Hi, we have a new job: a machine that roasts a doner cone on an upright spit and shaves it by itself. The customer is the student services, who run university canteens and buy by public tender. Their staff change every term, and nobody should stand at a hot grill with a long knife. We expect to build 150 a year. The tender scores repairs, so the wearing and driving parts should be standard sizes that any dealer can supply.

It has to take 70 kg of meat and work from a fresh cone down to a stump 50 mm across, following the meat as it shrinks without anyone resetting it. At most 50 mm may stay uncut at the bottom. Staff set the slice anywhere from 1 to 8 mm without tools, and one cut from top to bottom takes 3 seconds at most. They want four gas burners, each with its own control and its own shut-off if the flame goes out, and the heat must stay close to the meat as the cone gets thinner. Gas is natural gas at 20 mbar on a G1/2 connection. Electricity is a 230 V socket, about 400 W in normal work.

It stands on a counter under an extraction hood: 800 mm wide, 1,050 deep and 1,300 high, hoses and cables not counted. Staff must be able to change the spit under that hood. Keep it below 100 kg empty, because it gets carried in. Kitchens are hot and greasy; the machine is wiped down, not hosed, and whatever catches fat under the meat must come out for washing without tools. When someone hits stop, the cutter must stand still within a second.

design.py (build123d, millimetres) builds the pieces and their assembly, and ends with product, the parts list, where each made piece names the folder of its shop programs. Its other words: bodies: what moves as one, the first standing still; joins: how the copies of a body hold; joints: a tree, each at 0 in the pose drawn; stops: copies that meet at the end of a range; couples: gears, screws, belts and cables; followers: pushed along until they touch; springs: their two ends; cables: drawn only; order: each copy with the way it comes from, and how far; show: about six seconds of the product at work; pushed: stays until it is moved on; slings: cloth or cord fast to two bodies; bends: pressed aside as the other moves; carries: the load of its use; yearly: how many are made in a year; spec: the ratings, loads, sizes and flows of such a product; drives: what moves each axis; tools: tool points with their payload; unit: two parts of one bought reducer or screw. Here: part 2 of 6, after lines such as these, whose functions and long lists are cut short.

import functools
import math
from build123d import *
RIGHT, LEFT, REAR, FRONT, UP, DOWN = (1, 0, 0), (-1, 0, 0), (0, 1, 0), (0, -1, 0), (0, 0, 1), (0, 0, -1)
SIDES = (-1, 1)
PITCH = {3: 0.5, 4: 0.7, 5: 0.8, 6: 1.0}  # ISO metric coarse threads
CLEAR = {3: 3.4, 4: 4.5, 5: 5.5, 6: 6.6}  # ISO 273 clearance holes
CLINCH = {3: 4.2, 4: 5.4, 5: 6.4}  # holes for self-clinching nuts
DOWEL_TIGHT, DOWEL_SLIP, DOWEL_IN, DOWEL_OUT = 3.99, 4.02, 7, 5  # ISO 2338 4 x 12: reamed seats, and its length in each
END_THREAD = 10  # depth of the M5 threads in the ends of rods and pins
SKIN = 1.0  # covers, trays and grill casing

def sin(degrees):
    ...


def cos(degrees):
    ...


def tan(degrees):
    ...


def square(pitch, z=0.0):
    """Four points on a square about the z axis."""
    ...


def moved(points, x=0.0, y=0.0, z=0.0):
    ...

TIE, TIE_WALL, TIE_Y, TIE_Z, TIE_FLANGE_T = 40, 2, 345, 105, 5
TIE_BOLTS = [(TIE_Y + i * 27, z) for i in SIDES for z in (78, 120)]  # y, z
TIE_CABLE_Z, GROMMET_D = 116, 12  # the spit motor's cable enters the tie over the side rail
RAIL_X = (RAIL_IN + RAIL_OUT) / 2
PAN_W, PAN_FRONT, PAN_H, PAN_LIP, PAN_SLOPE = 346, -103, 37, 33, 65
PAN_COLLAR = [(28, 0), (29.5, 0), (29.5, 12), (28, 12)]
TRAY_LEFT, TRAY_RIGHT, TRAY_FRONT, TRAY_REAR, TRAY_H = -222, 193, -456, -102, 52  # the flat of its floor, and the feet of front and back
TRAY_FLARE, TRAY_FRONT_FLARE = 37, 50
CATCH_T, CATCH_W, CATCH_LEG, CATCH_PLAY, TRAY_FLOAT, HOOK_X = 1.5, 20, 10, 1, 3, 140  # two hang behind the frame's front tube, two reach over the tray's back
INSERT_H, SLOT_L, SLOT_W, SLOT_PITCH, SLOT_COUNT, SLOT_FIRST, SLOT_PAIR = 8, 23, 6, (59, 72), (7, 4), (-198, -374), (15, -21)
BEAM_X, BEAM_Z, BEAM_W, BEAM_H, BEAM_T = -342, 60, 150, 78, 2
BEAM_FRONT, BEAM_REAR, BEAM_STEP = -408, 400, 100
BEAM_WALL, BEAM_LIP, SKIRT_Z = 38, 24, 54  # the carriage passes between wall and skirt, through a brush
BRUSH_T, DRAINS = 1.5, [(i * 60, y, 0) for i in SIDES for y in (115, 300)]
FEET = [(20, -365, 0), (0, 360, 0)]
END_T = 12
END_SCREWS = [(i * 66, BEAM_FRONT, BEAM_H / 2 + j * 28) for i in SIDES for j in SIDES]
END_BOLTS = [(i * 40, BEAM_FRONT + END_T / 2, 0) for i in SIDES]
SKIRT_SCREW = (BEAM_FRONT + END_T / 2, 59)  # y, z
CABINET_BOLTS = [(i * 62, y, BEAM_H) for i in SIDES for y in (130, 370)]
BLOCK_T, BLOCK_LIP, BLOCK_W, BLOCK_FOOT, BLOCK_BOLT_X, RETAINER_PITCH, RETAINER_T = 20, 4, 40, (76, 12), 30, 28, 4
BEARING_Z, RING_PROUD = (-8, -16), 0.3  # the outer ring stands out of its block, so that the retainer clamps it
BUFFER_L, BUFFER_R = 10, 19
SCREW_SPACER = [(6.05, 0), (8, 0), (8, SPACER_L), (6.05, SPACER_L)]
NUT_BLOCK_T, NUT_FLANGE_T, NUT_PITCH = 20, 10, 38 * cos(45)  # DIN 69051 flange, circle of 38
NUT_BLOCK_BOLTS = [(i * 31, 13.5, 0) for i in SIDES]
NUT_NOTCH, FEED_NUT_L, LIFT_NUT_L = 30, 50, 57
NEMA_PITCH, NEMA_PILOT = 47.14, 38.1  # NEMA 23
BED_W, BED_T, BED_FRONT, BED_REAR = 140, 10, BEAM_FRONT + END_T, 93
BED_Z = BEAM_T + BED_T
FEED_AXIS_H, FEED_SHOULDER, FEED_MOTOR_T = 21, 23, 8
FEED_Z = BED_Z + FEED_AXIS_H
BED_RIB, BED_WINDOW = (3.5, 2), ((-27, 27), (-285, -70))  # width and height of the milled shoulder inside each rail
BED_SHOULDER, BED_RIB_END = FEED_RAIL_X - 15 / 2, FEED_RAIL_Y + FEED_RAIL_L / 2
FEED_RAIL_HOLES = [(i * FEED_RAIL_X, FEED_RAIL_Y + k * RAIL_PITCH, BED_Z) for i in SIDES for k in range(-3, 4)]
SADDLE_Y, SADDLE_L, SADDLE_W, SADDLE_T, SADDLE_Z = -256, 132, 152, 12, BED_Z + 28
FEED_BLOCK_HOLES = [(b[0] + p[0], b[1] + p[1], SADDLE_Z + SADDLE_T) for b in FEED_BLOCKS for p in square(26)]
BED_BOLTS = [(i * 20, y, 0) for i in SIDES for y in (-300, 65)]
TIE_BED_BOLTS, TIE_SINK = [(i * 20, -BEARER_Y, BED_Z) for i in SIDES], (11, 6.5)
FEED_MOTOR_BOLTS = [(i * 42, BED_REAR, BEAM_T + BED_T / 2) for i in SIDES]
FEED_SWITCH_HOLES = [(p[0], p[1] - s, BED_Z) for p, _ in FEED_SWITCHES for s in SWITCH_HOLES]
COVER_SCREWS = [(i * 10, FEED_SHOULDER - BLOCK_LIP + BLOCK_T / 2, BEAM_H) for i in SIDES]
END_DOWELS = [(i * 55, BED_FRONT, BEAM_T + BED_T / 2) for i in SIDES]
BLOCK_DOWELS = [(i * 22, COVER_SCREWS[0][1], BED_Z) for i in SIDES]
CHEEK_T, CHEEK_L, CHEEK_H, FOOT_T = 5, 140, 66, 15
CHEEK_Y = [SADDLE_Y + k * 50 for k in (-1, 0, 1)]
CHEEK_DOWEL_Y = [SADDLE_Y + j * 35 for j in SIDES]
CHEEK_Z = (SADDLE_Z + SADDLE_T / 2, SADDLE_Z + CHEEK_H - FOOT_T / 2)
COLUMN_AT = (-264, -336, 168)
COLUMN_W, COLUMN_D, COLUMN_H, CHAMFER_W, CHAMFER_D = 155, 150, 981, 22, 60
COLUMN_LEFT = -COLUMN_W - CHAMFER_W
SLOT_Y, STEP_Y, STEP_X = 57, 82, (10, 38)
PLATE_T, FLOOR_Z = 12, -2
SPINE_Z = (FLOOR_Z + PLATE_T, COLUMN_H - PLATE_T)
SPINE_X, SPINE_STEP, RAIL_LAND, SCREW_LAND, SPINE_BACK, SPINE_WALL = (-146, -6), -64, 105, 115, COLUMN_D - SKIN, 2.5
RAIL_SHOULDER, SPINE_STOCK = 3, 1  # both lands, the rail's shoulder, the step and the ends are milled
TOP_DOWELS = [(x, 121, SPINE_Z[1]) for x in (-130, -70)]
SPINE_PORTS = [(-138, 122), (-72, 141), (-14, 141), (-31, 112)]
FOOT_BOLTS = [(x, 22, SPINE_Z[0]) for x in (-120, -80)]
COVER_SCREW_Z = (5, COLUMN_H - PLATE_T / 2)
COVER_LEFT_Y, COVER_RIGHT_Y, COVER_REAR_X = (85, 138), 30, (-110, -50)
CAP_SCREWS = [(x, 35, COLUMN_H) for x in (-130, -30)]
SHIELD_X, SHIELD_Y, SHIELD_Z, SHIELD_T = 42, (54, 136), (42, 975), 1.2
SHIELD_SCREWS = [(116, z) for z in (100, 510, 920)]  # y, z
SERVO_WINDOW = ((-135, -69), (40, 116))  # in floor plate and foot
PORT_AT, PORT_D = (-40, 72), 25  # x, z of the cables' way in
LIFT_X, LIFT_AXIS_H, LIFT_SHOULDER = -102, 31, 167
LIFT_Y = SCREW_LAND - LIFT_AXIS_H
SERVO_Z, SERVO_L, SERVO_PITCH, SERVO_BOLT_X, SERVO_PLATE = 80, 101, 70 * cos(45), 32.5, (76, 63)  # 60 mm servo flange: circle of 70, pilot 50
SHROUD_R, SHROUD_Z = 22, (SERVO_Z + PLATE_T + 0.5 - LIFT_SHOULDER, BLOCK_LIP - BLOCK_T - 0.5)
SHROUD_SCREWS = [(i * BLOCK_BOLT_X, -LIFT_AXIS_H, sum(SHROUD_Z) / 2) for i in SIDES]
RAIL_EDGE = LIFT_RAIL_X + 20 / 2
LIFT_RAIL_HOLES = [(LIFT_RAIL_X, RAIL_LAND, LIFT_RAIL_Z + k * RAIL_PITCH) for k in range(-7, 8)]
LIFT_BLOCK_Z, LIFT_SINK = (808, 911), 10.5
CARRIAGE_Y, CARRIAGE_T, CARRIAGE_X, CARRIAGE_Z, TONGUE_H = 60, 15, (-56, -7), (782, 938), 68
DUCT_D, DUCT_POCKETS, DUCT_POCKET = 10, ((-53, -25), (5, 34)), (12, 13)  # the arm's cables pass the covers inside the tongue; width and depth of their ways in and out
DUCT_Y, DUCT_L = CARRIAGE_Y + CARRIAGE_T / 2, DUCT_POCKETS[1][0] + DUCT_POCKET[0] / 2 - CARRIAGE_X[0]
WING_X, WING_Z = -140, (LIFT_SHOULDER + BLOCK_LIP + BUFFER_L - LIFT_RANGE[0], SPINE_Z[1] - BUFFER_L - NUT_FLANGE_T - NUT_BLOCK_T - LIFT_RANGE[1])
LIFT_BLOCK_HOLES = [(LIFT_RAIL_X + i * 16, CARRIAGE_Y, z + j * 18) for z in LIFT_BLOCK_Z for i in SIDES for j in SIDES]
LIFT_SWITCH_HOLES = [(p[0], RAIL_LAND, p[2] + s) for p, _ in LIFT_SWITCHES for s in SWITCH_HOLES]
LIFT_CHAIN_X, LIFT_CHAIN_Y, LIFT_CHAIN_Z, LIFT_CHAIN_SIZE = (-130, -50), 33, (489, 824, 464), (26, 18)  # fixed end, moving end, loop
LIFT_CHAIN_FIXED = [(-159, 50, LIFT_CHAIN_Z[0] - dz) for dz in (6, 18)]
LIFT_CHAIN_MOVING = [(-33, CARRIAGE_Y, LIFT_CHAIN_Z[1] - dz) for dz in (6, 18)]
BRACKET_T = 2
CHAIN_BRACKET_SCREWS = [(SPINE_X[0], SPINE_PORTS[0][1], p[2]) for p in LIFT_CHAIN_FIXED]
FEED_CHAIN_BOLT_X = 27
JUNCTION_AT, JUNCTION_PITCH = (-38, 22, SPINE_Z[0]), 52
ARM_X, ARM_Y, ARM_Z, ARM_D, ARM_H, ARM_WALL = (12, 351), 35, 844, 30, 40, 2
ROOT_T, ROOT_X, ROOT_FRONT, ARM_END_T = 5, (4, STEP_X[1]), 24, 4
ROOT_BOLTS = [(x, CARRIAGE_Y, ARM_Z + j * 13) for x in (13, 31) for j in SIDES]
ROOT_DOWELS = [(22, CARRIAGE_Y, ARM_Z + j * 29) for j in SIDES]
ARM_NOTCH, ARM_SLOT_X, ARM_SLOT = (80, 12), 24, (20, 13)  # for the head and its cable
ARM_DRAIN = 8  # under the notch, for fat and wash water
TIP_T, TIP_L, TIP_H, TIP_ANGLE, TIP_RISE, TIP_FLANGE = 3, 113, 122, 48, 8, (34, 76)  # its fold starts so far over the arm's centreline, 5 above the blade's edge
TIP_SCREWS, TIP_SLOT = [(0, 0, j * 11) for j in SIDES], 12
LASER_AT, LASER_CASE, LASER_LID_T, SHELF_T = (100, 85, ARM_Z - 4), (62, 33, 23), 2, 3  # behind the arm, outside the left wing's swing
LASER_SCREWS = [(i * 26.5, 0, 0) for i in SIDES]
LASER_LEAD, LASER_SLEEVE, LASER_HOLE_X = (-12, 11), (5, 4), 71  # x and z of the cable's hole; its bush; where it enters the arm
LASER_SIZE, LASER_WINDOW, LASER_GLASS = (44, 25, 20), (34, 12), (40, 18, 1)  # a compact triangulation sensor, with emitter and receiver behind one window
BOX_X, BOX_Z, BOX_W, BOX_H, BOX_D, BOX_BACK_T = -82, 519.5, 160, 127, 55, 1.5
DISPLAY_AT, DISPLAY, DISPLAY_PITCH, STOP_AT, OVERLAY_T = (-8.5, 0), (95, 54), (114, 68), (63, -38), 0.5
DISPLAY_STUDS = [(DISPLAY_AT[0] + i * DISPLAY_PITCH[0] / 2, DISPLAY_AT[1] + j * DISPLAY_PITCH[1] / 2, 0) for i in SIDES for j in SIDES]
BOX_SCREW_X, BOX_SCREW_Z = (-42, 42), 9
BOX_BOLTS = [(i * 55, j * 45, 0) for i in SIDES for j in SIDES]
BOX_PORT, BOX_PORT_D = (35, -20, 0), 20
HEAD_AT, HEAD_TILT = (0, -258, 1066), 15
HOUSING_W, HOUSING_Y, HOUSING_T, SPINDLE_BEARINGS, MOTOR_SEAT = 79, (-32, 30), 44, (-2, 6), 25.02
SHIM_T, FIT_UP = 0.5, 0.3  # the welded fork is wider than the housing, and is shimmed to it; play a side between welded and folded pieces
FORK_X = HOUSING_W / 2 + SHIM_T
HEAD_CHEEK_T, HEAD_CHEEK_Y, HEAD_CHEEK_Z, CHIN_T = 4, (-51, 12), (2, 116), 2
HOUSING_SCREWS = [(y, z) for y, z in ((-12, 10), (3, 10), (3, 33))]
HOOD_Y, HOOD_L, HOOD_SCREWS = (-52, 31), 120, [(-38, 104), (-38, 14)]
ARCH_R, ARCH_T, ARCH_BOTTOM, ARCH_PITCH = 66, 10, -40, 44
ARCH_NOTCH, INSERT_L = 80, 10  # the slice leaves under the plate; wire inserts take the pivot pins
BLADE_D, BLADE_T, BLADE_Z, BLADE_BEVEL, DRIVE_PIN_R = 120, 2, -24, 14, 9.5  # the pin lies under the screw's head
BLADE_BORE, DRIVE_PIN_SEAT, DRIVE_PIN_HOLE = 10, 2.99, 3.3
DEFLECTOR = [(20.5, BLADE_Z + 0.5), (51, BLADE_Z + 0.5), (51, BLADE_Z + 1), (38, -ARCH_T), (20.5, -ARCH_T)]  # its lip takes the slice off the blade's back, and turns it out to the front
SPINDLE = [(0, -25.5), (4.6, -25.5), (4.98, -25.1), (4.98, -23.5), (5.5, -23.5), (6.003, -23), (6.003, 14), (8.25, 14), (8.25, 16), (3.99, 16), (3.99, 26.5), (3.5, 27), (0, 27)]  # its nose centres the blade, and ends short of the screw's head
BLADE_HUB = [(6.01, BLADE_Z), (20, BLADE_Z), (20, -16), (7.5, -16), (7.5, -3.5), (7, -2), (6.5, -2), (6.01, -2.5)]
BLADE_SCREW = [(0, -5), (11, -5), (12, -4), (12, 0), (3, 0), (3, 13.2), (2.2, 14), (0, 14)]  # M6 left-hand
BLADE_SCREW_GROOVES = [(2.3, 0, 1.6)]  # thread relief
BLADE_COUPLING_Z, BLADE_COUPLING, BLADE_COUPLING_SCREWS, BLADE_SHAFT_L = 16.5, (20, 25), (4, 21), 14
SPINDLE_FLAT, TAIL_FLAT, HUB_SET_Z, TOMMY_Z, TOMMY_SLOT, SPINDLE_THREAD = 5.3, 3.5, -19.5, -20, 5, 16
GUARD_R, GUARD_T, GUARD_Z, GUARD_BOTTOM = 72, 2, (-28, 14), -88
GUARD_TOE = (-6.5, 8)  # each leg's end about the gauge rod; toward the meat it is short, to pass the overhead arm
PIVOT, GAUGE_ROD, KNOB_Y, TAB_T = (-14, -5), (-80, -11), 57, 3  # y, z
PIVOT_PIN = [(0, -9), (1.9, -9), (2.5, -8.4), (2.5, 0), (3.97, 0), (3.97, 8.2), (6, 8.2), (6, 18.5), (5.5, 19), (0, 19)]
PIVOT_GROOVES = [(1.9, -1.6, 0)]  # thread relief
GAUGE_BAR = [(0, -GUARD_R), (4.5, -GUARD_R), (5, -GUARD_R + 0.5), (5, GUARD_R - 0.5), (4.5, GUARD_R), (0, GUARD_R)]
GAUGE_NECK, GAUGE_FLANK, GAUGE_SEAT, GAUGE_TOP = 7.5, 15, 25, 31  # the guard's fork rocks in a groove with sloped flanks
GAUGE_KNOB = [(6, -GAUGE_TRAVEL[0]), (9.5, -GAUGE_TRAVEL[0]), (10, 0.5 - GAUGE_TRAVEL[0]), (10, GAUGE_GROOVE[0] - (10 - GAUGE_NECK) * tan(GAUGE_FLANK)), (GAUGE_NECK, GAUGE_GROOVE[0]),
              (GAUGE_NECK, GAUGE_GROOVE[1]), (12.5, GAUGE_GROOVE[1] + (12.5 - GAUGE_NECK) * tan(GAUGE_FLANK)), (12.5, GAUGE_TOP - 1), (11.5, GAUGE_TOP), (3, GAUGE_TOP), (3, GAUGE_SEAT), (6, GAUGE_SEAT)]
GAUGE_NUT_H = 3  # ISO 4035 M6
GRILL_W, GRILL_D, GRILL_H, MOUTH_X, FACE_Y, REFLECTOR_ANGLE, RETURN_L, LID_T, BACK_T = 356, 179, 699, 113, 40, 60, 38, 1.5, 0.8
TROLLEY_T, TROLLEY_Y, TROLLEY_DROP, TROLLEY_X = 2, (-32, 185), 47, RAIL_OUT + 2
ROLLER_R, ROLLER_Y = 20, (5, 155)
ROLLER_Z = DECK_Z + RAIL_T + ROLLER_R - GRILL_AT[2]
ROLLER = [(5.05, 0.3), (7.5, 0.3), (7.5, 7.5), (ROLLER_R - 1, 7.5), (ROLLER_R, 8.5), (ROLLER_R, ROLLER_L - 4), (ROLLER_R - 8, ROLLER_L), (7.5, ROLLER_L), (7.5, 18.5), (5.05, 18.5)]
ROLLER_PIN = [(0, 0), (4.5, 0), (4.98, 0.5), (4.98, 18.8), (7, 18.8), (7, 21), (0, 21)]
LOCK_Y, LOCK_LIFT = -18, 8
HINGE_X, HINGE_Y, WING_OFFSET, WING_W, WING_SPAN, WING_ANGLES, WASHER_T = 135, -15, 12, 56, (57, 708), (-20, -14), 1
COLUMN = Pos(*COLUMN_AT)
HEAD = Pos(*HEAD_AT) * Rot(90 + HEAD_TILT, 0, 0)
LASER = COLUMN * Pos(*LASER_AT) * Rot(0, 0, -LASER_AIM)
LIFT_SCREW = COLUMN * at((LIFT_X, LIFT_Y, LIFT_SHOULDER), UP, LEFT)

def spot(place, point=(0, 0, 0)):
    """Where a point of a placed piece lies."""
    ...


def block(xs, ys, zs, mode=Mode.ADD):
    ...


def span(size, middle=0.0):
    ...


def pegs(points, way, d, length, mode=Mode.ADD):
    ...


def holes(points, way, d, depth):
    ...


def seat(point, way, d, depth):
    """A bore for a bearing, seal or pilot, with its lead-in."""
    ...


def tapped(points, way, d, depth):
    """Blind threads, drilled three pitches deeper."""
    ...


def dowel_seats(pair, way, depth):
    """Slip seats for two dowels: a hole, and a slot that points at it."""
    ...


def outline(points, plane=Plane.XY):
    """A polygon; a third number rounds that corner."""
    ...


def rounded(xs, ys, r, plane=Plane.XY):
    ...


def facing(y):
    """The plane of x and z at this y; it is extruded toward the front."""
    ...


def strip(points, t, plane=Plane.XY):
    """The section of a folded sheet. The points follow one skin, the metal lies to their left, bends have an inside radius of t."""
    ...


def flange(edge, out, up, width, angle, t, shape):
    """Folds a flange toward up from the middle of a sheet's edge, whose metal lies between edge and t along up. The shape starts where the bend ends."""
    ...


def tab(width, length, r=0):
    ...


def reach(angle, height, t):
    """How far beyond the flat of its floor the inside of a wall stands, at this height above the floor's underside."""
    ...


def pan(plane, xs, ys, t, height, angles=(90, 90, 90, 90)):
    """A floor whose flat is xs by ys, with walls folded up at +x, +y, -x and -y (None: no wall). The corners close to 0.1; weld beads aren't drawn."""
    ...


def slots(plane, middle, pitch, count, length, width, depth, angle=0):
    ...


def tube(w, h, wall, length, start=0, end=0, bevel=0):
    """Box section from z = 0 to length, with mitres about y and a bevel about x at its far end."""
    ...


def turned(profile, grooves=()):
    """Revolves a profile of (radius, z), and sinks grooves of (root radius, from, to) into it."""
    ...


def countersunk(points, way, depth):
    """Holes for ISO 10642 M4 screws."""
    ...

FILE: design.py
def make_pan_back():
    half = PAN_W / 2 - SKIN
    with BuildPart() as back:
        extrude(outline([(-half, SKIN, SKIN), (half, SKIN, SKIN), (half, PAN_H), (-half, PAN_H)], Plane.XZ), amount=SKIN)
    return back.part


def make_pan_collar():
    with BuildPart() as collar:
        turned(PAN_COLLAR)
    return collar.part


def make_tray():
    """Floor and sides; front and back are welded in between them."""
    front, rear = TRAY_FRONT - 1.5, TRAY_REAR + SKIN
    half, lean = (rear - front) / 2, (TRAY_H - SKIN) / tan(TRAY_FRONT_FLARE) - 0.5
    with BuildPart() as tray:
        block((TRAY_LEFT, TRAY_RIGHT), (front, rear), (0, SKIN))
        for i, x, angle in zip(SIDES, (TRAY_LEFT, TRAY_RIGHT), (90, TRAY_FLARE)):
            slant = (TRAY_H - SKIN * (2 - cos(angle))) / sin(angle)
            flange((x, front + half, 0), (i, 0, 0), UP, 2 * half, angle, SKIN, [(-i * half, 0), (i * half, 0), (i * (half + lean), slant), (-i * half, slant)])
    return tray.part


def tray_end(angle):
    """The tray's inside section on a plane at this angle, with y up its slope."""
    left, top, r = TRAY_LEFT - SKIN, (TRAY_H - SKIN) / sin(angle), SKIN / sin(angle)
    extrude(outline([(left, 0, r), (TRAY_RIGHT + SKIN * tan(TRAY_FLARE / 2), 0, r), (TRAY_RIGHT + reach(TRAY_FLARE, TRAY_H, SKIN), top), (left, top)]), amount=-SKIN)


def make_tray_front():
    with BuildPart() as front:
        tray_end(TRAY_FRONT_FLARE)
    return front.part


def make_tray_back():
    with BuildPart() as back:
        tray_end(90)
    return back.part


def make_tray_catch():
    with BuildPart() as catch:
        extrude(strip([(0, CATCH_LEG), (0, 0), (CATCH_LEG, 0)], CATCH_T), amount=CATCH_W / 2, both=True)
    return catch.part


def make_tray_insert():
    middle = [first + (count - 1) * pitch / 2 for first, count, pitch in zip(SLOT_FIRST, SLOT_COUNT, SLOT_PITCH)]
    with BuildPart() as insert:
        extrude(strip([(TRAY_RIGHT - 0.5, -INSERT_H), (TRAY_RIGHT - 0.5, 0), (TRAY_LEFT + 0.5, 0), (TRAY_LEFT + 0.5, -INSERT_H)], SKIN, facing(TRAY_REAR - 1.5)), amount=TRAY_REAR - TRAY_FRONT - 3)
        slots(Plane.XY, tuple(middle), SLOT_PITCH, SLOT_COUNT, SLOT_L, SLOT_W, SKIN, -45)
        slots(Plane.XY, (middle[0] + SLOT_PAIR[0], middle[1] + SLOT_PAIR[1]), SLOT_PITCH, SLOT_COUNT, SLOT_L, SLOT_W, SKIN, 45)
    return insert.part


# ======== Beam and feed axis
def make_beam_channel():
    half, end = BEAM_W / 2, BEAM_REAR - 2 * BEAM_T
    with BuildPart() as channel:
        extrude(strip([(-half, BEAM_WALL), (-half, 0), (half, 0), (half, BEAM_WALL)], BEAM_T, facing(BEAM_STEP)), amount=BEAM_STEP - BEAM_FRONT)
        extrude(strip([(BEAM_LIP - half, BEAM_H), (-half, BEAM_H), (-half, 0), (half, 0), (half, BEAM_H), (half - BEAM_LIP, BEAM_H)], BEAM_T, facing(end)), amount=end - BEAM_STEP)
        flange((0, end, 0), REAR, UP, BEAM_W - 4 * BEAM_T, 90, BEAM_T, tab(BEAM_W - 4 * BEAM_T, BEAM_H - 2 * BEAM_T))
        holes(BED_BOLTS + END_BOLTS, UP, CLEAR[5], BEAM_T)
        holes(moved(TIE_BED_BOLTS, z=-BED_Z), UP, CLEAR[6], BEAM_T)
        holes(FEET, UP, 13, BEAM_T)
        holes(DRAINS, UP, 8, BEAM_T)
        holes(CABINET_BOLTS, DOWN, CLINCH[5], BEAM_T)
        holes([(half, y, z - BEAM_Z) for y, z in TIE_BOLTS], LEFT, CLINCH[5], BEAM_T)
        holes([(half, TIE_Y, TIE_Z - BEAM_Z)], LEFT, GROMMET_D, BEAM_T)
    return channel.part


def make_beam_cover():
    half = BEAM_W / 2 - SKIN
    with BuildPart() as cover:
        extrude(strip([(half, SKIRT_Z), (half, BEAM_H), (-half, BEAM_H), (-half, SKIRT_Z)], SKIN, facing(BEAM_STEP - 1)), amount=BEAM_STEP - 1 - BEAM_FRONT)
        holes([(half, *SKIRT_SCREW)], LEFT, CLEAR[4], BEAM_W)
        holes(COVER_SCREWS, DOWN, CLEAR[4], SKIN)
    return cover.part


def make_beam_end_plate():
    with BuildPart() as plate:
        extrude(rounded(span(BEAM_W), (0, BEAM_H), 4, Plane.XZ), amount=BEAM_T)
        holes(moved(END_SCREWS, y=-BEAM_FRONT), FRONT, CLEAR[4], BEAM_T)
    return plate.part


def floating_seat(point, way):
    """For a 6000 bearing whose outer ring may slide."""
    seat(point, way, 26, 9)
    holes([point], way, 20, END_T)


def make_end_block():
    half = BEAM_W / 2 - BEAM_T
    with BuildPart() as end:
        extrude(rounded((-half, half), (BEAM_T, BEAM_H - SKIN), 3, facing(BED_FRONT)), amount=END_T)
        floating_seat((0, BED_FRONT, FEED_Z), FRONT)
        holes(END_SCREWS + [(BUFFER_R, BEAM_FRONT, FEED_Z)], REAR, 4, END_T)  # M4
        tapped(moved(END_BOLTS, z=BEAM_T), UP, 5, 12)
        dowel_seats(END_DOWELS, FRONT, DOWEL_OUT + 1)
        for i in SIDES:
            tapped([(i * half, *SKIRT_SCREW)], (-i, 0, 0), 4, 9)
    return end.part


def make_feed_bed():
    with BuildPart() as bed:
        block(span(BED_W), (BED_FRONT, BED_REAR), (BEAM_T, BED_Z))
        for i in SIDES:
            block((i * BED_SHOULDER, i * (BED_SHOULDER - BED_RIB[0])), (BED_FRONT, BED_RIB_END), (BED_Z, BED_Z + BED_RIB[1]))
        extrude(rounded(*BED_WINDOW, 9, Plane.XY.offset(BEAM_T)), amount=BED_T, mode=Mode.SUBTRACT)
        holes(END_DOWELS, REAR, DOWEL_TIGHT, DOWEL_IN + 1)
        holes(BLOCK_DOWELS, DOWN, DOWEL_TIGHT, BED_T)
        holes(FEED_RAIL_HOLES, DOWN, 4, BED_T)  # M4
        holes(FEED_SWITCH_HOLES, DOWN, 3, BED_T)  # M3
        holes(moved(BED_BOLTS, z=BED_Z) + [(i * BLOCK_BOLT_X, COVER_SCREWS[0][1], BED_Z) for i in SIDES], DOWN, 5, BED_T)  # M5
        holes(TIE_BED_BOLTS, DOWN, CLEAR[6], BED_T)
        holes(TIE_BED_BOLTS, DOWN, *TIE_SINK)
        holes(moved(FEET[:1], z=BED_Z), DOWN, 13, BED_T)  # room for the foot's stud
        tapped(FEED_MOTOR_BOLTS, FRONT, 5, 13)
    return bed.part


def bearing_block(height, top):
    """Fixed end of a ball screw: two 6001 bearings against a lip."""
    foot, body, step = BLOCK_FOOT[0] / 2, BLOCK_W / 2, BLOCK_FOOT[1] - height
    back = BEARING_Z[1] + RING_PROUD
    extrude(outline([(-foot, -height), (foot, -height), (foot, step), (body, step, 5.5), (body, top, 2), (-body, top, 2), (-body, step, 5.5), (-foot, step)], Plane.XY.offset(back)), amount=BLOCK_LIP - back)
    seat((0, 0, back), UP, 28, -back)
    holes([(0, 0, back)], UP, 24, BLOCK_T)
    tapped(square(RETAINER_PITCH, back), UP, 4, 9)
    holes([(0, BUFFER_R, back)], UP, 4, BLOCK_T)  # M4 for the buffer
    holes([(i * BLOCK_BOLT_X, step, BLOCK_LIP - BLOCK_T / 2) for i in SIDES], FRONT, CLEAR[5], BLOCK_FOOT[1])


def make_feed_bearing_block():
    top = BEAM_H - SKIN - FEED_Z
    with BuildPart() as housing:
        bearing_block(FEED_AXIS_H, top)
        tapped([(p[0], top, FEED_SHOULDER - p[1]) for p in COVER_SCREWS], FRONT, 4, 9)
        dowel_seats([(p[0], -FEED_AXIS_H, FEED_SHOULDER - p[1]) for p in BLOCK_DOWELS], REAR, DOWEL_OUT + 1)
    return housing.part


def make_lift_bearing_block():
    with BuildPart() as housing:
        bearing_block(LIFT_AXIS_H, 25)
    return housing.part


def make_bearing_retainer():
    with BuildPart() as retainer:
        extrude(rounded(span(BLOCK_W), span(BLOCK_W), 4), amount=RETAINER_T)
        holes([(0, 0, 0)], UP, 24, RETAINER_T)
        holes(square(RETAINER_PITCH), UP, CLEAR[4], RETAINER_T)
    return retainer.part


def make_screw_spacer():
    with BuildPart() as spacer:
        turned(SCREW_SPACER)
    return spacer.part


def make_nut_block():
    with BuildPart() as bracket:
        extrude(outline([(-20, -19), (20, -19), (37, 6, 3), (37, 21, 2), (-37, 21, 2), (-37, 6, 3)]), amount=NUT_BLOCK_T)
        seat((0, 0, NUT_BLOCK_T), DOWN, 28.1, NUT_BLOCK_T)
        holes(square(NUT_PITCH), UP, 5, NUT_BLOCK_T)  # M5
        holes(NUT_BLOCK_BOLTS, UP, CLEAR[5], NUT_BLOCK_T)
    return bracket.part


def make_feed_motor_plate():
    bottom = BEAM_T + 0.5 - FEED_Z
    with BuildPart() as plate:
        extrude(outline([(-49, bottom), (49, bottom), (49, -16, 3), (30, 30, 3), (-30, 30, 3), (-49, -16, 3)]), amount=FEED_MOTOR_T)
        seat((0, 0, 0), UP, NEMA_PILOT + 0.1, FEED_MOTOR_T)
        holes(square(NEMA_PITCH), UP, 5, FEED_MOTOR_T)  # M5
        holes([(p[0], p[2] - FEED_Z, 0) for p in FEED_MOTOR_BOLTS], UP, CLEAR[5], FEED_MOTOR_T)
    return plate.part


SADDLE_GROOVE = (20, 3)  # over the ball screw


def nut_notch(length):
    """Width and depth of the room for a ball nut's tail."""
    return NUT_NOTCH, length - NUT_FLANGE_T - NUT_BLOCK_T + 2


def make_feed_carriage():
    front, rear = span(SADDLE_L, SADDLE_Y)
    half, (notch, deep) = SADDLE_W / 2, nut_notch(FEED_NUT_L)
    with BuildPart() as carriage:
        extrude(outline([(-half, front), (-notch / 2, front), (-notch / 2, front + deep, 6), (notch / 2, front + deep, 6), (notch / 2, front), (half, front), (half, rear), (-half, rear)],
                        Plane.XY.offset(SADDLE_Z)), amount=SADDLE_T)
        block(span(SADDLE_GROOVE[0]), (front, rear), (SADDLE_Z, SADDLE_Z + SADDLE_GROOVE[1]), Mode.SUBTRACT)
        holes(FEED_BLOCK_HOLES, DOWN, CLEAR[4], SADDLE_T)
        tapped([(p[0], front, FEED_Z + p[1]) for p in NUT_BLOCK_BOLTS], REAR, 5, 11.5)
        for i in SIDES:
            tapped([(i * half, y, CHEEK_Z[0]) for y in CHEEK_Y], (-i, 0, 0), 5, 12)
            holes([(i * half, y, CHEEK_Z[0]) for y in CHEEK_DOWEL_Y], (-i, 0, 0), DOWEL_TIGHT, DOWEL_IN + 1)
    return carriage.part


def make_saddle_cheek():
    with BuildPart() as cheek:
        extrude(rounded(span(CHEEK_L), (0, CHEEK_H), 5, Plane.YZ), amount=CHEEK_T / 2, both=True)
        for z in CHEEK_Z:
            holes([(-CHEEK_T / 2, y - SADDLE_Y, z - SADDLE_Z) for y in CHEEK_Y], RIGHT, CLEAR[5], CHEEK_T)
            dowel_seats([(-CHEEK_T / 2, y - SADDLE_Y, z - SADDLE_Z) for y in CHEEK_DOWEL_Y], RIGHT, CHEEK_T)
    return cheek.part


# ======== Column and lift axis
def make_column_foot():
    xs, ys = span(SADDLE_W, BEAM_X - COLUMN_AT[0]), span(CHEEK_L, SADDLE_Y - COLUMN_AT[1])
    with BuildPart() as foot:
        block(xs, ys, (FLOOR_Z - FOOT_T, FLOOR_Z))
        extrude(rounded(*SERVO_WINDOW, 9, Plane.XY.offset(FLOOR_Z)), amount=-FOOT_T, mode=Mode.SUBTRACT)
        holes([(x, y, FLOOR_Z) for x, y in SPINE_PORTS], DOWN, CLEAR[6], FOOT_T)
        holes(moved(FOOT_BOLTS, z=-PLATE_T), DOWN, 5, FOOT_T)  # M5
        for x, way in zip(xs, (RIGHT, LEFT)):
            tapped([(x, y - COLUMN_AT[1], FLOOR_Z - FOOT_T / 2) for y in CHEEK_Y], way, 5, 12)
            holes([(x, y - COLUMN_AT[1], FLOOR_Z - FOOT_T / 2) for y in CHEEK_DOWEL_Y], way, DOWEL_TIGHT, DOWEL_IN + 1)
    return foot.part


def column_plate(z, screw_z):
    """A plate that fills the covers and takes their screws."""
    left, back, lean = COLUMN_LEFT + SKIN, COLUMN_D - SKIN, math.degrees(math.atan2(CHAMFER_W, CHAMFER_D))
    extrude(outline([(-SKIN, SKIN, 3), (-SKIN, back, 3), (left, back, 3), (left, CHAMFER_D + SKIN * tan(lean / 2), 3), (SKIN * tan(45 - lean / 2) - COLUMN_W, SKIN, 3)], Plane.XY.offset(z)), amount=PLATE_T)
    holes([(x, y, z) for x, y in SPINE_PORTS], UP, CLEAR[6], PLATE_T)
    tapped([(left, y, screw_z) for y in COVER_LEFT_Y], RIGHT, 4, 9)
    tapped([(-SKIN, COVER_RIGHT_Y, screw_z)], LEFT, 4, 9)
    tapped([(x, back, screw_z) for x in COVER_REAR_X], FRONT, 4, 9)


def make_floor_plate():
    with BuildPart() as plate:
        column_plate(FLOOR_Z, COVER_SCREW_Z[0])
        holes(FOOT_BOLTS, DOWN, CLEAR[5], PLATE_T)
        holes([(JUNCTION_AT[0] + i * JUNCTION_PITCH / 2, *JUNCTION_AT[1:]) for i in SIDES], DOWN, 3, PLATE_T)  # M3
        extrude(rounded(*SERVO_WINDOW, 9, Plane.XY.offset(FLOOR_Z)), amount=PLATE_T, mode=Mode.SUBTRACT)
    return plate.part


def make_top_plate():
    with BuildPart() as plate:
        column_plate(SPINE_Z[1], COVER_SCREW_Z[1])
        holes([(x, y, COLUMN_H) for x, y in SPINE_PORTS], DOWN, 11, 6.5)
        floating_seat((LIFT_X, LIFT_Y, SPINE_Z[1]), UP)
        dowel_seats(TOP_DOWELS, UP, DOWEL_OUT + 1)
        holes(CAP_SCREWS + [(LIFT_X - BUFFER_R, LIFT_Y, COLUMN_H)], DOWN, 4, PLATE_T)  # M4
    return plate.part


def spine_section():
    """Outline and two cells of the extrusion, with a boss behind each row of threads."""
    (left, right), w, step = SPINE_X, SPINE_WALL, SPINE_STEP
    back = SPINE_BACK - w
    raw, face = SCREW_LAND - SPINE_STOCK, RAIL_LAND - RAIL_SHOULDER
    outside = [(left, raw), (step - SPINE_STOCK, raw), (step - SPINE_STOCK, face), (right, face), (right, SPINE_BACK), (left, SPINE_BACK)]
    screw_cell = [(left + w, 129), (-125, 129), (-125, SCREW_LAND + w), (-77, SCREW_LAND + w), (-77, 126), (step - w, 126), (step - w, 134), (-79, 134), (-79, back), (left + w, back)]
    rail_cell = [(step + w, RAIL_LAND + 5), (-38, RAIL_LAND + 5), (-38, 119), (-24, 119), (-24, RAIL_LAND + w), (right - w, RAIL_LAND + w), (right - w, 134), (-21, 134), (-21, back), (step + w, back)]
    return outside, [screw_cell, rail_cell]


def make_spine():
    outside, cells = spine_section()
    with BuildPart() as spine:
        extrude(outline(outside, Plane.XY.offset(SPINE_Z[0])), amount=SPINE_Z[1] - SPINE_Z[0])
        for cell in cells:
            extrude(outline(cell, Plane.XY.offset(SPINE_Z[0])), amount=SPINE_Z[1] - SPINE_Z[0], mode=Mode.SUBTRACT)
        block((SPINE_X[0], SPINE_STEP), (0, SCREW_LAND), SPINE_Z, Mode.SUBTRACT)  # bearing block and servo plate lie against the step
        block((SPINE_STEP, RAIL_EDGE), (0, RAIL_LAND), SPINE_Z, Mode.SUBTRACT)  # the rail lies against its shoulder
        for z, way in zip(SPINE_Z, (UP, DOWN)):
            tapped([(x, y, z) for x, y in SPINE_PORTS], way, 6, 18)
        holes(TOP_DOWELS, DOWN, DOWEL_TIGHT, DOWEL_IN + 1)
        holes(LIFT_RAIL_HOLES, REAR, 5, 14)  # M5
        holes(LIFT_SWITCH_HOLES, REAR, 3, 5)  # M3
        for x, z in ((BLOCK_BOLT_X, LIFT_SHOULDER + BLOCK_LIP - BLOCK_T / 2), (SERVO_BOLT_X, SERVO_Z + PLATE_T / 2)):
            holes([(LIFT_X + i * x, SCREW_LAND, z) for i in SIDES], REAR, 5, 14)  # M5
        holes([spot(COLUMN.inverse() * LIFT_SCREW, p) for p in SHROUD_SCREWS], REAR, 4, 14)  # M4
        tapped(CHAIN_BRACKET_SCREWS, RIGHT, 4, 9)
        tapped([(PORT_AT[0] + i * FEED_CHAIN_BOLT_X, SPINE_BACK, PORT_AT[1]) for i in SIDES], FRONT, 4, 9)
        holes([(PORT_AT[0], SPINE_BACK, PORT_AT[1])], FRONT, PORT_D, SPINE_BACK - RAIL_LAND)
    return spine.part


def make_servo_plate():
    ys = (-LIFT_AXIS_H, SERVO_PLATE[1] - LIFT_AXIS_H)
    with BuildPart() as plate:
        block(span(SERVO_PLATE[0]), ys, (0, PLATE_T))
        seat((0, 0, 0), UP, 50.1, PLATE_T)
        holes(square(SERVO_PITCH), UP, 5, PLATE_T)  # M5
        holes([(i * SERVO_BOLT_X, ys[1], PLATE_T / 2) for i in SIDES], FRONT, CLEAR[5], SERVO_PLATE[1])
    return plate.part


def make_coupling_shroud():
    r, ear, seat_y = SHROUD_R, BLOCK_FOOT[0] / 2, -LIFT_AXIS_H
    with BuildPart() as shroud:
        extrude(strip([(-ear, seat_y), (-r, seat_y), (-r, r), (r, r), (r, seat_y), (ear, seat_y)], SKIN, Plane.XY.offset(SHROUD_Z[0])), amount=SHROUD_Z[1] - SHROUD_Z[0])
        holes(SHROUD_SCREWS, REAR, CLEAR[4], SKIN)
    return shroud.part


def make_lift_carriage():
    (left, right), (bottom, top), (low, high), (notch, deep) = CARRIAGE_X, CARRIAGE_Z, WING_Z, nut_notch(LIFT_NUT_L)
    tongue = span(TONGUE_H, ARM_Z)
    with BuildPart() as carriage:
        extrude(outline([(left, bottom, 3), (right, bottom, 3), (right, tongue[0], 6), (STEP_X[1], tongue[0], 3), (STEP_X[1], tongue[1], 3), (right, tongue[1], 6), (right, top, 3), (left, top, 3),
                         (left, high, 6), (LIFT_X + notch / 2, high), (LIFT_X + notch / 2, high - deep, 6), (LIFT_X - notch / 2, high - deep, 6), (LIFT_X - notch / 2, high),
                         (WING_X, high), (WING_X, low, 3), (left, low, 6)], facing(CARRIAGE_Y + CARRIAGE_T)), amount=CARRIAGE_T)
        holes(LIFT_BLOCK_HOLES + ROOT_BOLTS, REAR, CLEAR[5], CARRIAGE_T)
        holes(LIFT_BLOCK_HOLES, REAR, 9.5, LIFT_SINK)
        holes(LIFT_CHAIN_MOVING, REAR, 4, CARRIAGE_T)  # M4
        holes(ROOT_DOWELS, REAR, DOWEL_TIGHT, DOWEL_IN + 1)
        for xs in DUCT_POCKETS:
            extrude(rounded(xs, span(DUCT_POCKET[0], ARM_Z), 5.5, facing(CARRIAGE_Y)), amount=-DUCT_POCKET[1], mode=Mode.SUBTRACT)
        holes([(left, DUCT_Y, ARM_Z)], RIGHT, DUCT_D, DUCT_L)
        tapped([(LIFT_X + p[0], LIFT_Y - p[1], high) for p in NUT_BLOCK_BOLTS], DOWN, 5, 11.5)
    return carriage.part


def make_chain_bracket():
    x, y = LIFT_CHAIN_FIXED[0][:2]
    with BuildPart() as bracket:
        extrude(strip([(x - 7, y), (SPINE_X[0], y), (SPINE_X[0], SPINE_PORTS[0][1] + 10)], BRACKET_T, Plane.XY.offset(LIFT_CHAIN_Z[0] + 1)), amount=-26)
        holes(LIFT_CHAIN_FIXED, REAR, CLINCH[4], BRACKET_T)
        holes(CHAIN_BRACKET_SCREWS, LEFT, CLEAR[4], BRACKET_T)
    return bracket.part


def make_front_cover():
    with BuildPart() as cover:
        extrude(strip([(COLUMN_LEFT, COLUMN_D - 3), (COLUMN_LEFT, CHAMFER_D), (-COLUMN_W, 0), (0, 0), (0, SLOT_Y)], SKIN), amount=COLUMN_H)
        holes([(COLUMN_LEFT, y, z) for y in COVER_LEFT_Y for z in COVER_SCREW_Z], RIGHT, CLEAR[4], SKIN)
        holes([(0, COVER_RIGHT_Y, z) for z in COVER_SCREW_Z], LEFT, CLEAR[4], SKIN)
        holes([(BOX_X + p[0], 0, BOX_Z + p[1]) for p in BOX_BOLTS], REAR, CLINCH[4], SKIN)
        holes([(BOX_X + BOX_PORT[0], 0, BOX_Z + BOX_PORT[1])], REAR, BOX_PORT_D + 7, SKIN)  # room for the grommet
    return cover.part


def make_rear_cover():
    left = COLUMN_LEFT - SKIN
    with BuildPart() as cover:
        extrude(strip([(STEP_X[0], STEP_Y), (STEP_X[1], STEP_Y), (STEP_X[1], COLUMN_D), (left, COLUMN_D), (left, COVER_LEFT_Y[1] - 10)], SKIN), amount=COLUMN_H)
        holes([(left, COVER_LEFT_Y[1], z) for z in COVER_SCREW_Z], RIGHT, CLEAR[4], SKIN)
        holes([(x, COLUMN_D, z) for x in COVER_REAR_X for z in COVER_SCREW_Z] + [(PORT_AT[0] + i * FEED_CHAIN_BOLT_X, COLUMN_D, PORT_AT[1]) for i in SIDES], FRONT, CLEAR[4], SKIN)
        holes([(PORT_AT[0], COLUMN_D, PORT_AT[1])], FRONT, PORT_D + 2, SKIN)
        holes([(STEP_X[1], y, z) for y, z in SHIELD_SCREWS], LEFT, CLINCH[4], SKIN)
    return cover.part

def make_column_cap():
    with BuildPart() as cap:
        extrude(outline([(0, 0, 2), (0, STEP_Y, 2), (STEP_X[1], STEP_Y, 2), (STEP_X[1], COLUMN_D, 2), (COLUMN_LEFT, COLUMN_D, 2), (COLUMN_LEFT, CHAMFER_D, 2), (-COLUMN_W, 0, 2)]), amount=SKIN)
        holes(moved(CAP_SCREWS, z=-COLUMN_H), UP, CLEAR[4], SKIN)
    return cap.part


def make_shield_strip():
    with BuildPart() as shield:
        extrude(rounded(SHIELD_Y, SHIELD_Z, 4, Plane.YZ), amount=SHIELD_T)
        holes([(0, y, z) for y, z in SHIELD_SCREWS], RIGHT, CLEAR[4], SHIELD_T)
    return shield.part


# ======== Screen box: z toward the operator, from the column's face
def make_screen_back():
    half = BOX_H / 2 - SKIN
    with BuildPart() as back:
        extrude(strip([(-half, 16), (-half, 0), (half, 0), (half, 16)], BOX_BACK_T, Plane.YZ), amount=BOX_W / 2 - 2.5, both=True)
        holes(BOX_BOLTS, UP, CLEAR[4], BOX_BACK_T)
        holes([BOX_PORT], UP, BOX_PORT_D, BOX_BACK_T)
        holes([(x, half, BOX_SCREW_Z) for x in BOX_SCREW_X], FRONT, CLINCH[3], 2 * half)
    return back.part


def screen_openings(z, t):
    block(span(DISPLAY[0], DISPLAY_AT[0]), span(DISPLAY[1], DISPLAY_AT[1]), (z, z + t), Mode.SUBTRACT)
    holes([(*STOP_AT, z)], UP, 16.2, t)  # IEC 60947 panel hole 16


def make_screen_box():
    with BuildPart() as box:
        pan(Plane((0, 0, BOX_D), x_dir=RIGHT, z_dir=DOWN), span(BOX_W - 4 * SKIN), span(BOX_H - 4 * SKIN), SKIN, BOX_D)
        screen_openings(BOX_D - SKIN, SKIN)
        holes(moved(DISPLAY_STUDS, z=BOX_D), DOWN, 3, SKIN)  # pressed studs
        holes([(x, BOX_H / 2, BOX_SCREW_Z) for x in BOX_SCREW_X], FRONT, CLEAR[3], BOX_H)
    return box.part


def make_screen_overlay():
    with BuildPart() as overlay:
        extrude(rounded(span(BOX_W - 4 * SKIN), span(BOX_H - 4 * SKIN), 2), amount=OVERLAY_T)
        screen_openings(0, OVERLAY_T)
    return overlay.part


# ======== Arm
ARM_L = ARM_X[1] - ARM_X[0]
ARM_NOTCH_AT = HEAD_AT[0] - COLUMN_AT[0] - ARM_X[0]


def make_arm():
    """Along z from its root; x is its depth, toward the rear, and y points up."""
    with BuildPart() as arm:
        tube(ARM_D, ARM_H, ARM_WALL, ARM_L)
        block(span(ARM_D), (ARM_H / 2 - ARM_NOTCH[1], ARM_H / 2), span(ARM_NOTCH[0], ARM_NOTCH_AT), Mode.SUBTRACT)
        holes([(0, -ARM_H / 2, ARM_NOTCH_AT)], REAR, ARM_DRAIN, ARM_WALL)
        slots(Plane.YZ.offset(ARM_D / 2), (0, ARM_SLOT_X - ARM_X[0]), (1, 1), (1, 1), *ARM_SLOT, ARM_WALL, 90)
        holes([(ARM_D / 2, LASER_AT[2] + LASER_LEAD[1] - ARM_Z, LASER_HOLE_X - ARM_X[0])], LEFT, LASER_SLEEVE[0], ARM_WALL)
    return arm.part


def make_arm_cap():
    with BuildPart() as cap:
        extrude(rounded(span(ARM_D), span(ARM_H), ARM_WALL + 0.5, Plane.YZ), amount=-ARM_WALL)
    return cap.part


def make_arm_end():
    with BuildPart() as end:
        extrude(rounded(span(ARM_D), span(ARM_H), ARM_WALL + 0.5, Plane.YZ), amount=-ARM_END_T)
        holes(TIP_SCREWS, LEFT, 4, ARM_END_T)  # M4
    return end.part


def make_arm_root():
    with BuildPart() as root:
        extrude(rounded(ROOT_X, span(TONGUE_H, ARM_Z), 3, facing(CARRIAGE_Y)), amount=ROOT_T)
        slots(facing(CARRIAGE_Y), (ARM_SLOT_X, ARM_Z), (1, 1), (1, 1), *ARM_SLOT, ROOT_T)
        holes(ROOT_BOLTS, FRONT, 5, ROOT_T)  # M5
        dowel_seats(ROOT_DOWELS, FRONT, ROOT_T)
    return root.part


def make_root_gusset():
    back = CARRIAGE_Y - ROOT_T
    with BuildPart() as gusset:
        extrude(outline([(ROOT_X[0], back), (STEP_X[0], ROOT_FRONT, 2), (ROOT_X[1], ROOT_FRONT, 2), (ROOT_X[1], back)]), amount=ROOT_T)
    return gusset.part


def make_tip_plate():
    half, foot = TIP_FLANGE[0] / 2, -ARM_H / 2
    top, relief = foot + TIP_FLANGE[1], half - 2 * TIP_T
    fold = top - TIP_RISE
    with BuildPart() as plate:
        extrude(outline([(-half, foot, 5), (relief, foot), (relief, TIP_RISE), (half, TIP_RISE), (half, top), (-half, top, 5)], Plane.YZ), amount=TIP_T)
        flange((0, half, TIP_RISE + fold / 2), REAR, RIGHT, fold, 90 - TIP_ANGLE, TIP_T, [(fold / 2 - TIP_H, 0, 7), (fold / 2, 0), (fold / 2, TIP_L, 7), (fold / 2 - TIP_H, TIP_L, 7)])
        slots(Plane.YZ, (0, 0), (1, 2 * TIP_SCREWS[1][2]), (1, 2), TIP_SLOT, CLEAR[4], TIP_T, 90)
    return plate.part


def make_laser_shelf():
    (length, width, _), wall = LASER_CASE, ARM_Y + ARM_D / 2
    corners = [spot(COLUMN.inverse() * LASER, (i * length / 2, j * width / 2, 0))[:2] for i, j in ((1, -1), (1, 1), (-1, 1), (-1, -1))]
    with BuildPart() as shelf:
        extrude(outline([(corners[0][0], wall), *((*p, 3) for p in corners), (corners[-1][0], wall)]), amount=-SHELF_T)
        holes([(*spot(COLUMN.inverse() * LASER, p)[:2], 0) for p in LASER_SCREWS], DOWN, 3, SHELF_T)  # M3
    return shelf.part


def make_laser_case():
    """It stands on z = 0 and looks along y."""
    (length, width, height), (long, wide, deep) = LASER_CASE, LASER_SIZE
    with BuildPart() as case:
        extrude(rounded(span(length), span(width), 3), amount=height)
        extrude(rounded(span(long + 0.2), span(wide + 0.2), 3.4, Plane.XY.offset(height)), amount=-deep, mode=Mode.SUBTRACT)
        extrude(rounded(span(LASER_WINDOW[0]), span(LASER_WINDOW[1], height - deep / 2), 2.2, facing(width / 2)), amount=width / 2, mode=Mode.SUBTRACT)
        holes(LASER_SCREWS, UP, CLEAR[3], height)
        holes([(LASER_LEAD[0], -width / 2, LASER_LEAD[1])], REAR, *LASER_SLEEVE)  # the cable
    return case.part


def make_laser_lid():
    with BuildPart() as lid:
        extrude(rounded(span(LASER_CASE[0]), span(LASER_CASE[1]), 3), amount=-LASER_LID_T)
        holes(LASER_SCREWS, DOWN, CLEAR[3], LASER_LID_T)
    return lid.part


# ======== Cutter head
def arm_notch(play, above=0.0):
    """The arm's section as the head sees it, open downward: points of (y, z)."""
    ys, top, bottom = span(ARM_D + 2 * play, ARM_Y), ARM_Z + ARM_H / 2 + above, ARM_Z - ARM_H
    return [spot(HEAD.inverse() * COLUMN, (0, y, z))[1:] for y, z in ((ys[0], bottom), (ys[0], top), (ys[1], top), (ys[1], bottom))]


def make_right_head_cheek():
    with BuildPart() as cheek:
        extrude(rounded(HEAD_CHEEK_Y, HEAD_CHEEK_Z, 3, Plane.YZ), amount=HEAD_CHEEK_T)
        extrude(outline(arm_notch(FIT_UP), Plane.YZ), amount=HEAD_CHEEK_T, mode=Mode.SUBTRACT)
        countersunk([(HEAD_CHEEK_T, y, z) for y, z in HOUSING_SCREWS], LEFT, HEAD_CHEEK_T)
        holes([(0, y, z) for y, z in HOOD_SCREWS], RIGHT, 4, HEAD_CHEEK_T)  # M4
    return cheek.part


def make_left_head_cheek():
    with BuildPart() as cheek:
        add(mirror(make_right_head_cheek(), Plane.YZ, mode=Mode.PRIVATE))
    return cheek.part


def make_chin_plate():
    with BuildPart() as chin:
        block(span(2 * FORK_X), (0, CHIN_T), (-40, 0))
    return chin.part


def make_head_shim():
    with BuildPart() as shim:
        extrude(rounded((-18, HEAD_CHEEK_Y[1]), (HEAD_CHEEK_Z[0], HOUSING_T - 2), 2, Plane.YZ), amount=SHIM_T / 2, both=True)
        holes([(-SHIM_T / 2, y, z) for y, z in HOUSING_SCREWS], RIGHT, 5.5, SHIM_T)
    return shim.part


def make_head_housing():
    with BuildPart() as housing:
        extrude(rounded(span(HOUSING_W), HOUSING_Y, 2), amount=HOUSING_T)
        seat((0, 0, 0), UP, 28, SPINDLE_BEARINGS[1] + 8)  # two 6001; the one at the blade's end also centres the arch plate
        holes([(0, 0, 0)], UP, MOTOR_SEAT, HOUSING_T)  # the motor's pilot, and room for the coupling
        holes([(0, HOUSING_Y[1], BLADE_COUPLING_Z + z) for z in BLADE_COUPLING_SCREWS], FRONT, 4.5, HOUSING_Y[1])  # a key reaches the coupling's screws
        tapped(square(NEMA_PITCH, HOUSING_T), DOWN, 4, 9)
        tapped(square(ARCH_PITCH), UP, 4, 13)
        for i in SIDES:
            tapped([(i * HOUSING_W / 2, y, z) for y, z in HOUSING_SCREWS], (-i, 0, 0), 4, 9)
    return housing.part


def make_deflector():
    with BuildPart() as deflector:
        turned(DEFLECTOR)
        countersunk(square(ARCH_PITCH, DEFLECTOR[0][1]), UP, -BLADE_Z)
        block(span(TOMMY_SLOT), (0, BLADE_D / 2), (BLADE_Z, TOMMY_Z + TOMMY_SLOT / 2), Mode.SUBTRACT)  # at the top, for the tommy bar
    return deflector.part


def make_spindle():
    with BuildPart() as spindle:
        turned(SPINDLE)
        tapped([(0, 0, SPINDLE[0][1])], UP, 6, SPINDLE_THREAD)  # M6 left-hand
        block((SPINDLE_FLAT, 10), span(12), (SPINDLE[0][1], HUB_SET_Z + 3.5), Mode.SUBTRACT)
        block(span(12), (TAIL_FLAT, 10), (BLADE_COUPLING_Z + 1, SPINDLE[-1][1]), Mode.SUBTRACT)
    return spindle.part


def make_blade_hub():
    with BuildPart() as hub:
        turned(BLADE_HUB)
        holes([(0, 0, HUB_SET_Z)], RIGHT, 4, 21)  # M4, onto the spindle's flat
        holes([(-DRIVE_PIN_R, 0, BLADE_Z)], UP, DRIVE_PIN_SEAT, 5)  # drive pin
        for i in SIDES:
            holes([(0, i * BLADE_HUB[1][0], TOMMY_Z)], (0, -i, 0), 4.5, 8)  # a tommy bar holds the hub while the blade is changed
    return hub.part


def make_blade():
    r = BLADE_D / 2
    with BuildPart() as blade:
        turned([(BLADE_BORE / 2, 0), (r, 0), (r - BLADE_T / tan(BLADE_BEVEL), BLADE_T), (BLADE_BORE / 2, BLADE_T)])
        holes([(-DRIVE_PIN_R, 0, 0)], UP, DRIVE_PIN_HOLE, BLADE_T)
    return blade.part


def make_blade_screw():
    with BuildPart() as screw:
        turned(BLADE_SCREW, BLADE_SCREW_GROOVES)
        holes([(0, i * 8, BLADE_SCREW[0][1]) for i in SIDES], UP, 3.2, -BLADE_SCREW[0][1])  # for a pin spanner
    return screw.part


def arch(r, bottom, z):
    with BuildSketch(Plane.XY.offset(z)) as sketch:
        with BuildLine():
            Polyline((-r, 0), (-r, bottom), (r, bottom), (r, 0))
            ThreePointArc((r, 0), (0, r), (-r, 0))
        make_face()
    return sketch.sketch


def make_arch_plate():
    with BuildPart() as plate:
        extrude(arch(ARCH_R, ARCH_BOTTOM, -ARCH_T), amount=ARCH_T, dir=UP)
        extrude(rounded(span(ARCH_NOTCH), (ARCH_BOTTOM - 20, HOUSING_Y[0]), 6), amount=-ARCH_T, mode=Mode.SUBTRACT)
        holes([(0, 0, 0)], DOWN, 24, ARCH_T)
        seat((0, 0, 0), DOWN, 28, -SPINDLE_BEARINGS[0])
        seat((0, 0, -ARCH_T), UP, 26, 7)  # shaft seal
        holes(square(ARCH_PITCH), DOWN, CLEAR[4], ARCH_T)
        holes([(0, KNOB_Y, 0)], DOWN, 6, ARCH_T)  # M6 for the gauge's screw
        for i in SIDES:
            holes([(i * ARCH_R, *PIVOT)], (-i, 0, 0), 6, INSERT_L + 1)  # DIN 8140 EG M5
            holes([(i * ARCH_R, *PIVOT)], (-i, 0, 0), 6 - PITCH[5], INSERT_L + 4)
    return plate.part


def make_guard():
    outer, (rear, front) = GUARD_R + GUARD_T, GUARD_Z
    with BuildPart() as guard:
        extrude(arch(outer, GUARD_BOTTOM, rear), amount=front - rear, dir=UP)
        extrude(arch(GUARD_R, GUARD_BOTTOM - 1, rear), amount=front - rear, dir=UP, mode=Mode.SUBTRACT)
        legs = [(outer + 1, rear), (outer + 1, front), (PIVOT[0] - 20, front), (GUARD_BOTTOM, GAUGE_ROD[1] + GUARD_TOE[1], 5), (GUARD_BOTTOM, GAUGE_ROD[1] + GUARD_TOE[0], 5), (PIVOT[0] - 20, rear)]
        extrude(outline(legs, Plane.YZ), amount=outer + 1, both=True, mode=Mode.INTERSECT)
        holes([(outer, *PIVOT)], LEFT, 8.2, 2 * outer)
        holes([(outer, *GAUGE_ROD)], LEFT, CLEAR[5], 2 * outer)
    return guard.part


def make_guard_tab():
    """A fork, open downward: with the pivot pins out, the guard lifts off the knob."""
    with BuildPart() as lug:
        extrude(outline([(-13, KNOB_Y - 2, 2), (13, KNOB_Y - 2, 2), (13, GUARD_R + 1), (-13, GUARD_R + 1)]), amount=TAB_T)
        slots(Plane.XY, (0, KNOB_Y - 5), (1, 1), (1, 1), 2 * GAUGE_NECK + 16, 2 * GAUGE_NECK + 0.5, TAB_T, 90)
    return lug.part


def make_gauge_rod():
    with BuildPart() as rod:
        turned(GAUGE_BAR)
        for i in SIDES:
            tapped([(0, 0, i * GUARD_R)], (0, 0, -i), 5, END_THREAD)
    return rod.part


def make_gauge_knob():
    with BuildPart() as knob:
        turned(GAUGE_KNOB)
    return knob.part


GAUGE_SPRING = dict(wire=1, outer=10, active_coils=8, free_length=34, fitted_length=GAUGE_SEAT - GAUGE_NUT_H)  # 11 to 28 N inside the knob, whose friction keeps it set


def make_gauge_spring():
    with BuildPart() as spring:
        pegs([(0, 0, 0)], UP, GAUGE_SPRING["outer"], GAUGE_SPRING["fitted_length"])
        holes([(0, 0, 0)], UP, GAUGE_SPRING["outer"] - 2 * GAUGE_SPRING["wire"], GAUGE_SPRING["fitted_length"])
    return spring.part


def make_pivot_pin():
    with BuildPart() as pin:
        turned(PIVOT_PIN, PIVOT_GROOVES)
    return pin.part


HOOD_X = FORK_X + HEAD_CHEEK_T + FIT_UP


def make_motor_hood():
    notch = arm_notch(2 * FIT_UP, 2 * FIT_UP)[:3]
    with BuildPart() as hood:
        pan(Plane((0, HOOD_Y[1], 0), x_dir=RIGHT, z_dir=FRONT), span(2 * HOOD_X - 2 * SKIN), (0.5, HOOD_L - 2 * SKIN), SKIN, HOOD_Y[1] - HOOD_Y[0], (90, 90, 90, None))
        extrude(outline([*notch, (notch[0][0], notch[2][1])], Plane.YZ), amount=HOOD_X + 2, both=True, mode=Mode.SUBTRACT)
        holes([(HOOD_X + SKIN, y, z) for y, z in HOOD_SCREWS], LEFT, CLEAR[4], 2 * (HOOD_X + SKIN))
    return hood.part


# ======== Grill
def make_trolley():
    half = TROLLEY_X + TROLLEY_T
    with BuildPart() as trolley:
        extrude(strip([(half, -TROLLEY_DROP), (half, 0), (-half, 0), (-half, -TROLLEY_DROP)], TROLLEY_T, facing(TROLLEY_Y[1])), amount=TROLLEY_Y[1] - TROLLEY_Y[0])
        skirt = [(TROLLEY_Y[0], 0), (TROLLEY_Y[0], -11), (ROLLER_Y[0] - 16, -11, 3), (ROLLER_Y[0] - 16, -TROLLEY_DROP, 14), (TROLLEY_Y[1], -TROLLEY_DROP, 14), (TROLLEY_Y[1], 0)]
        extrude(outline(skirt, Plane.YZ), amount=half, both=True, mode=Mode.INTERSECT)
        extrude(outline([(-MOUTH_X - 6, TROLLEY_Y[0]), (MOUTH_X + 6, TROLLEY_Y[0]), (MOUTH_X - 34, FACE_Y - 6, 5), (34 - MOUTH_X, FACE_Y - 6, 5)]), amount=-TROLLEY_T, mode=Mode.SUBTRACT)  # room for the meat
        slots(Plane.XY, (0, 115), (50, 1), (5, 1), 90, 30, TROLLEY_T, 90)  # air for the burners
        holes([(half, y, ROLLER_Z) for y in ROLLER_Y], LEFT, CLEAR[5], 2 * half)
        holes([(i * HINGE_X, HINGE_Y, 0) for i in SIDES], DOWN, 5.2, TROLLEY_T)
        holes([(RAIL_X, LOCK_Y, 0)], DOWN, 12.2, TROLLEY_T)
    return trolley.part


def make_roller():
    with BuildPart() as roller:
        turned(ROLLER)
    return roller.part


def make_roller_pin():
    with BuildPart() as pin:
        turned(ROLLER_PIN)
        tapped([(0, 0, 0)], UP, 5, END_THREAD)
    return pin.part
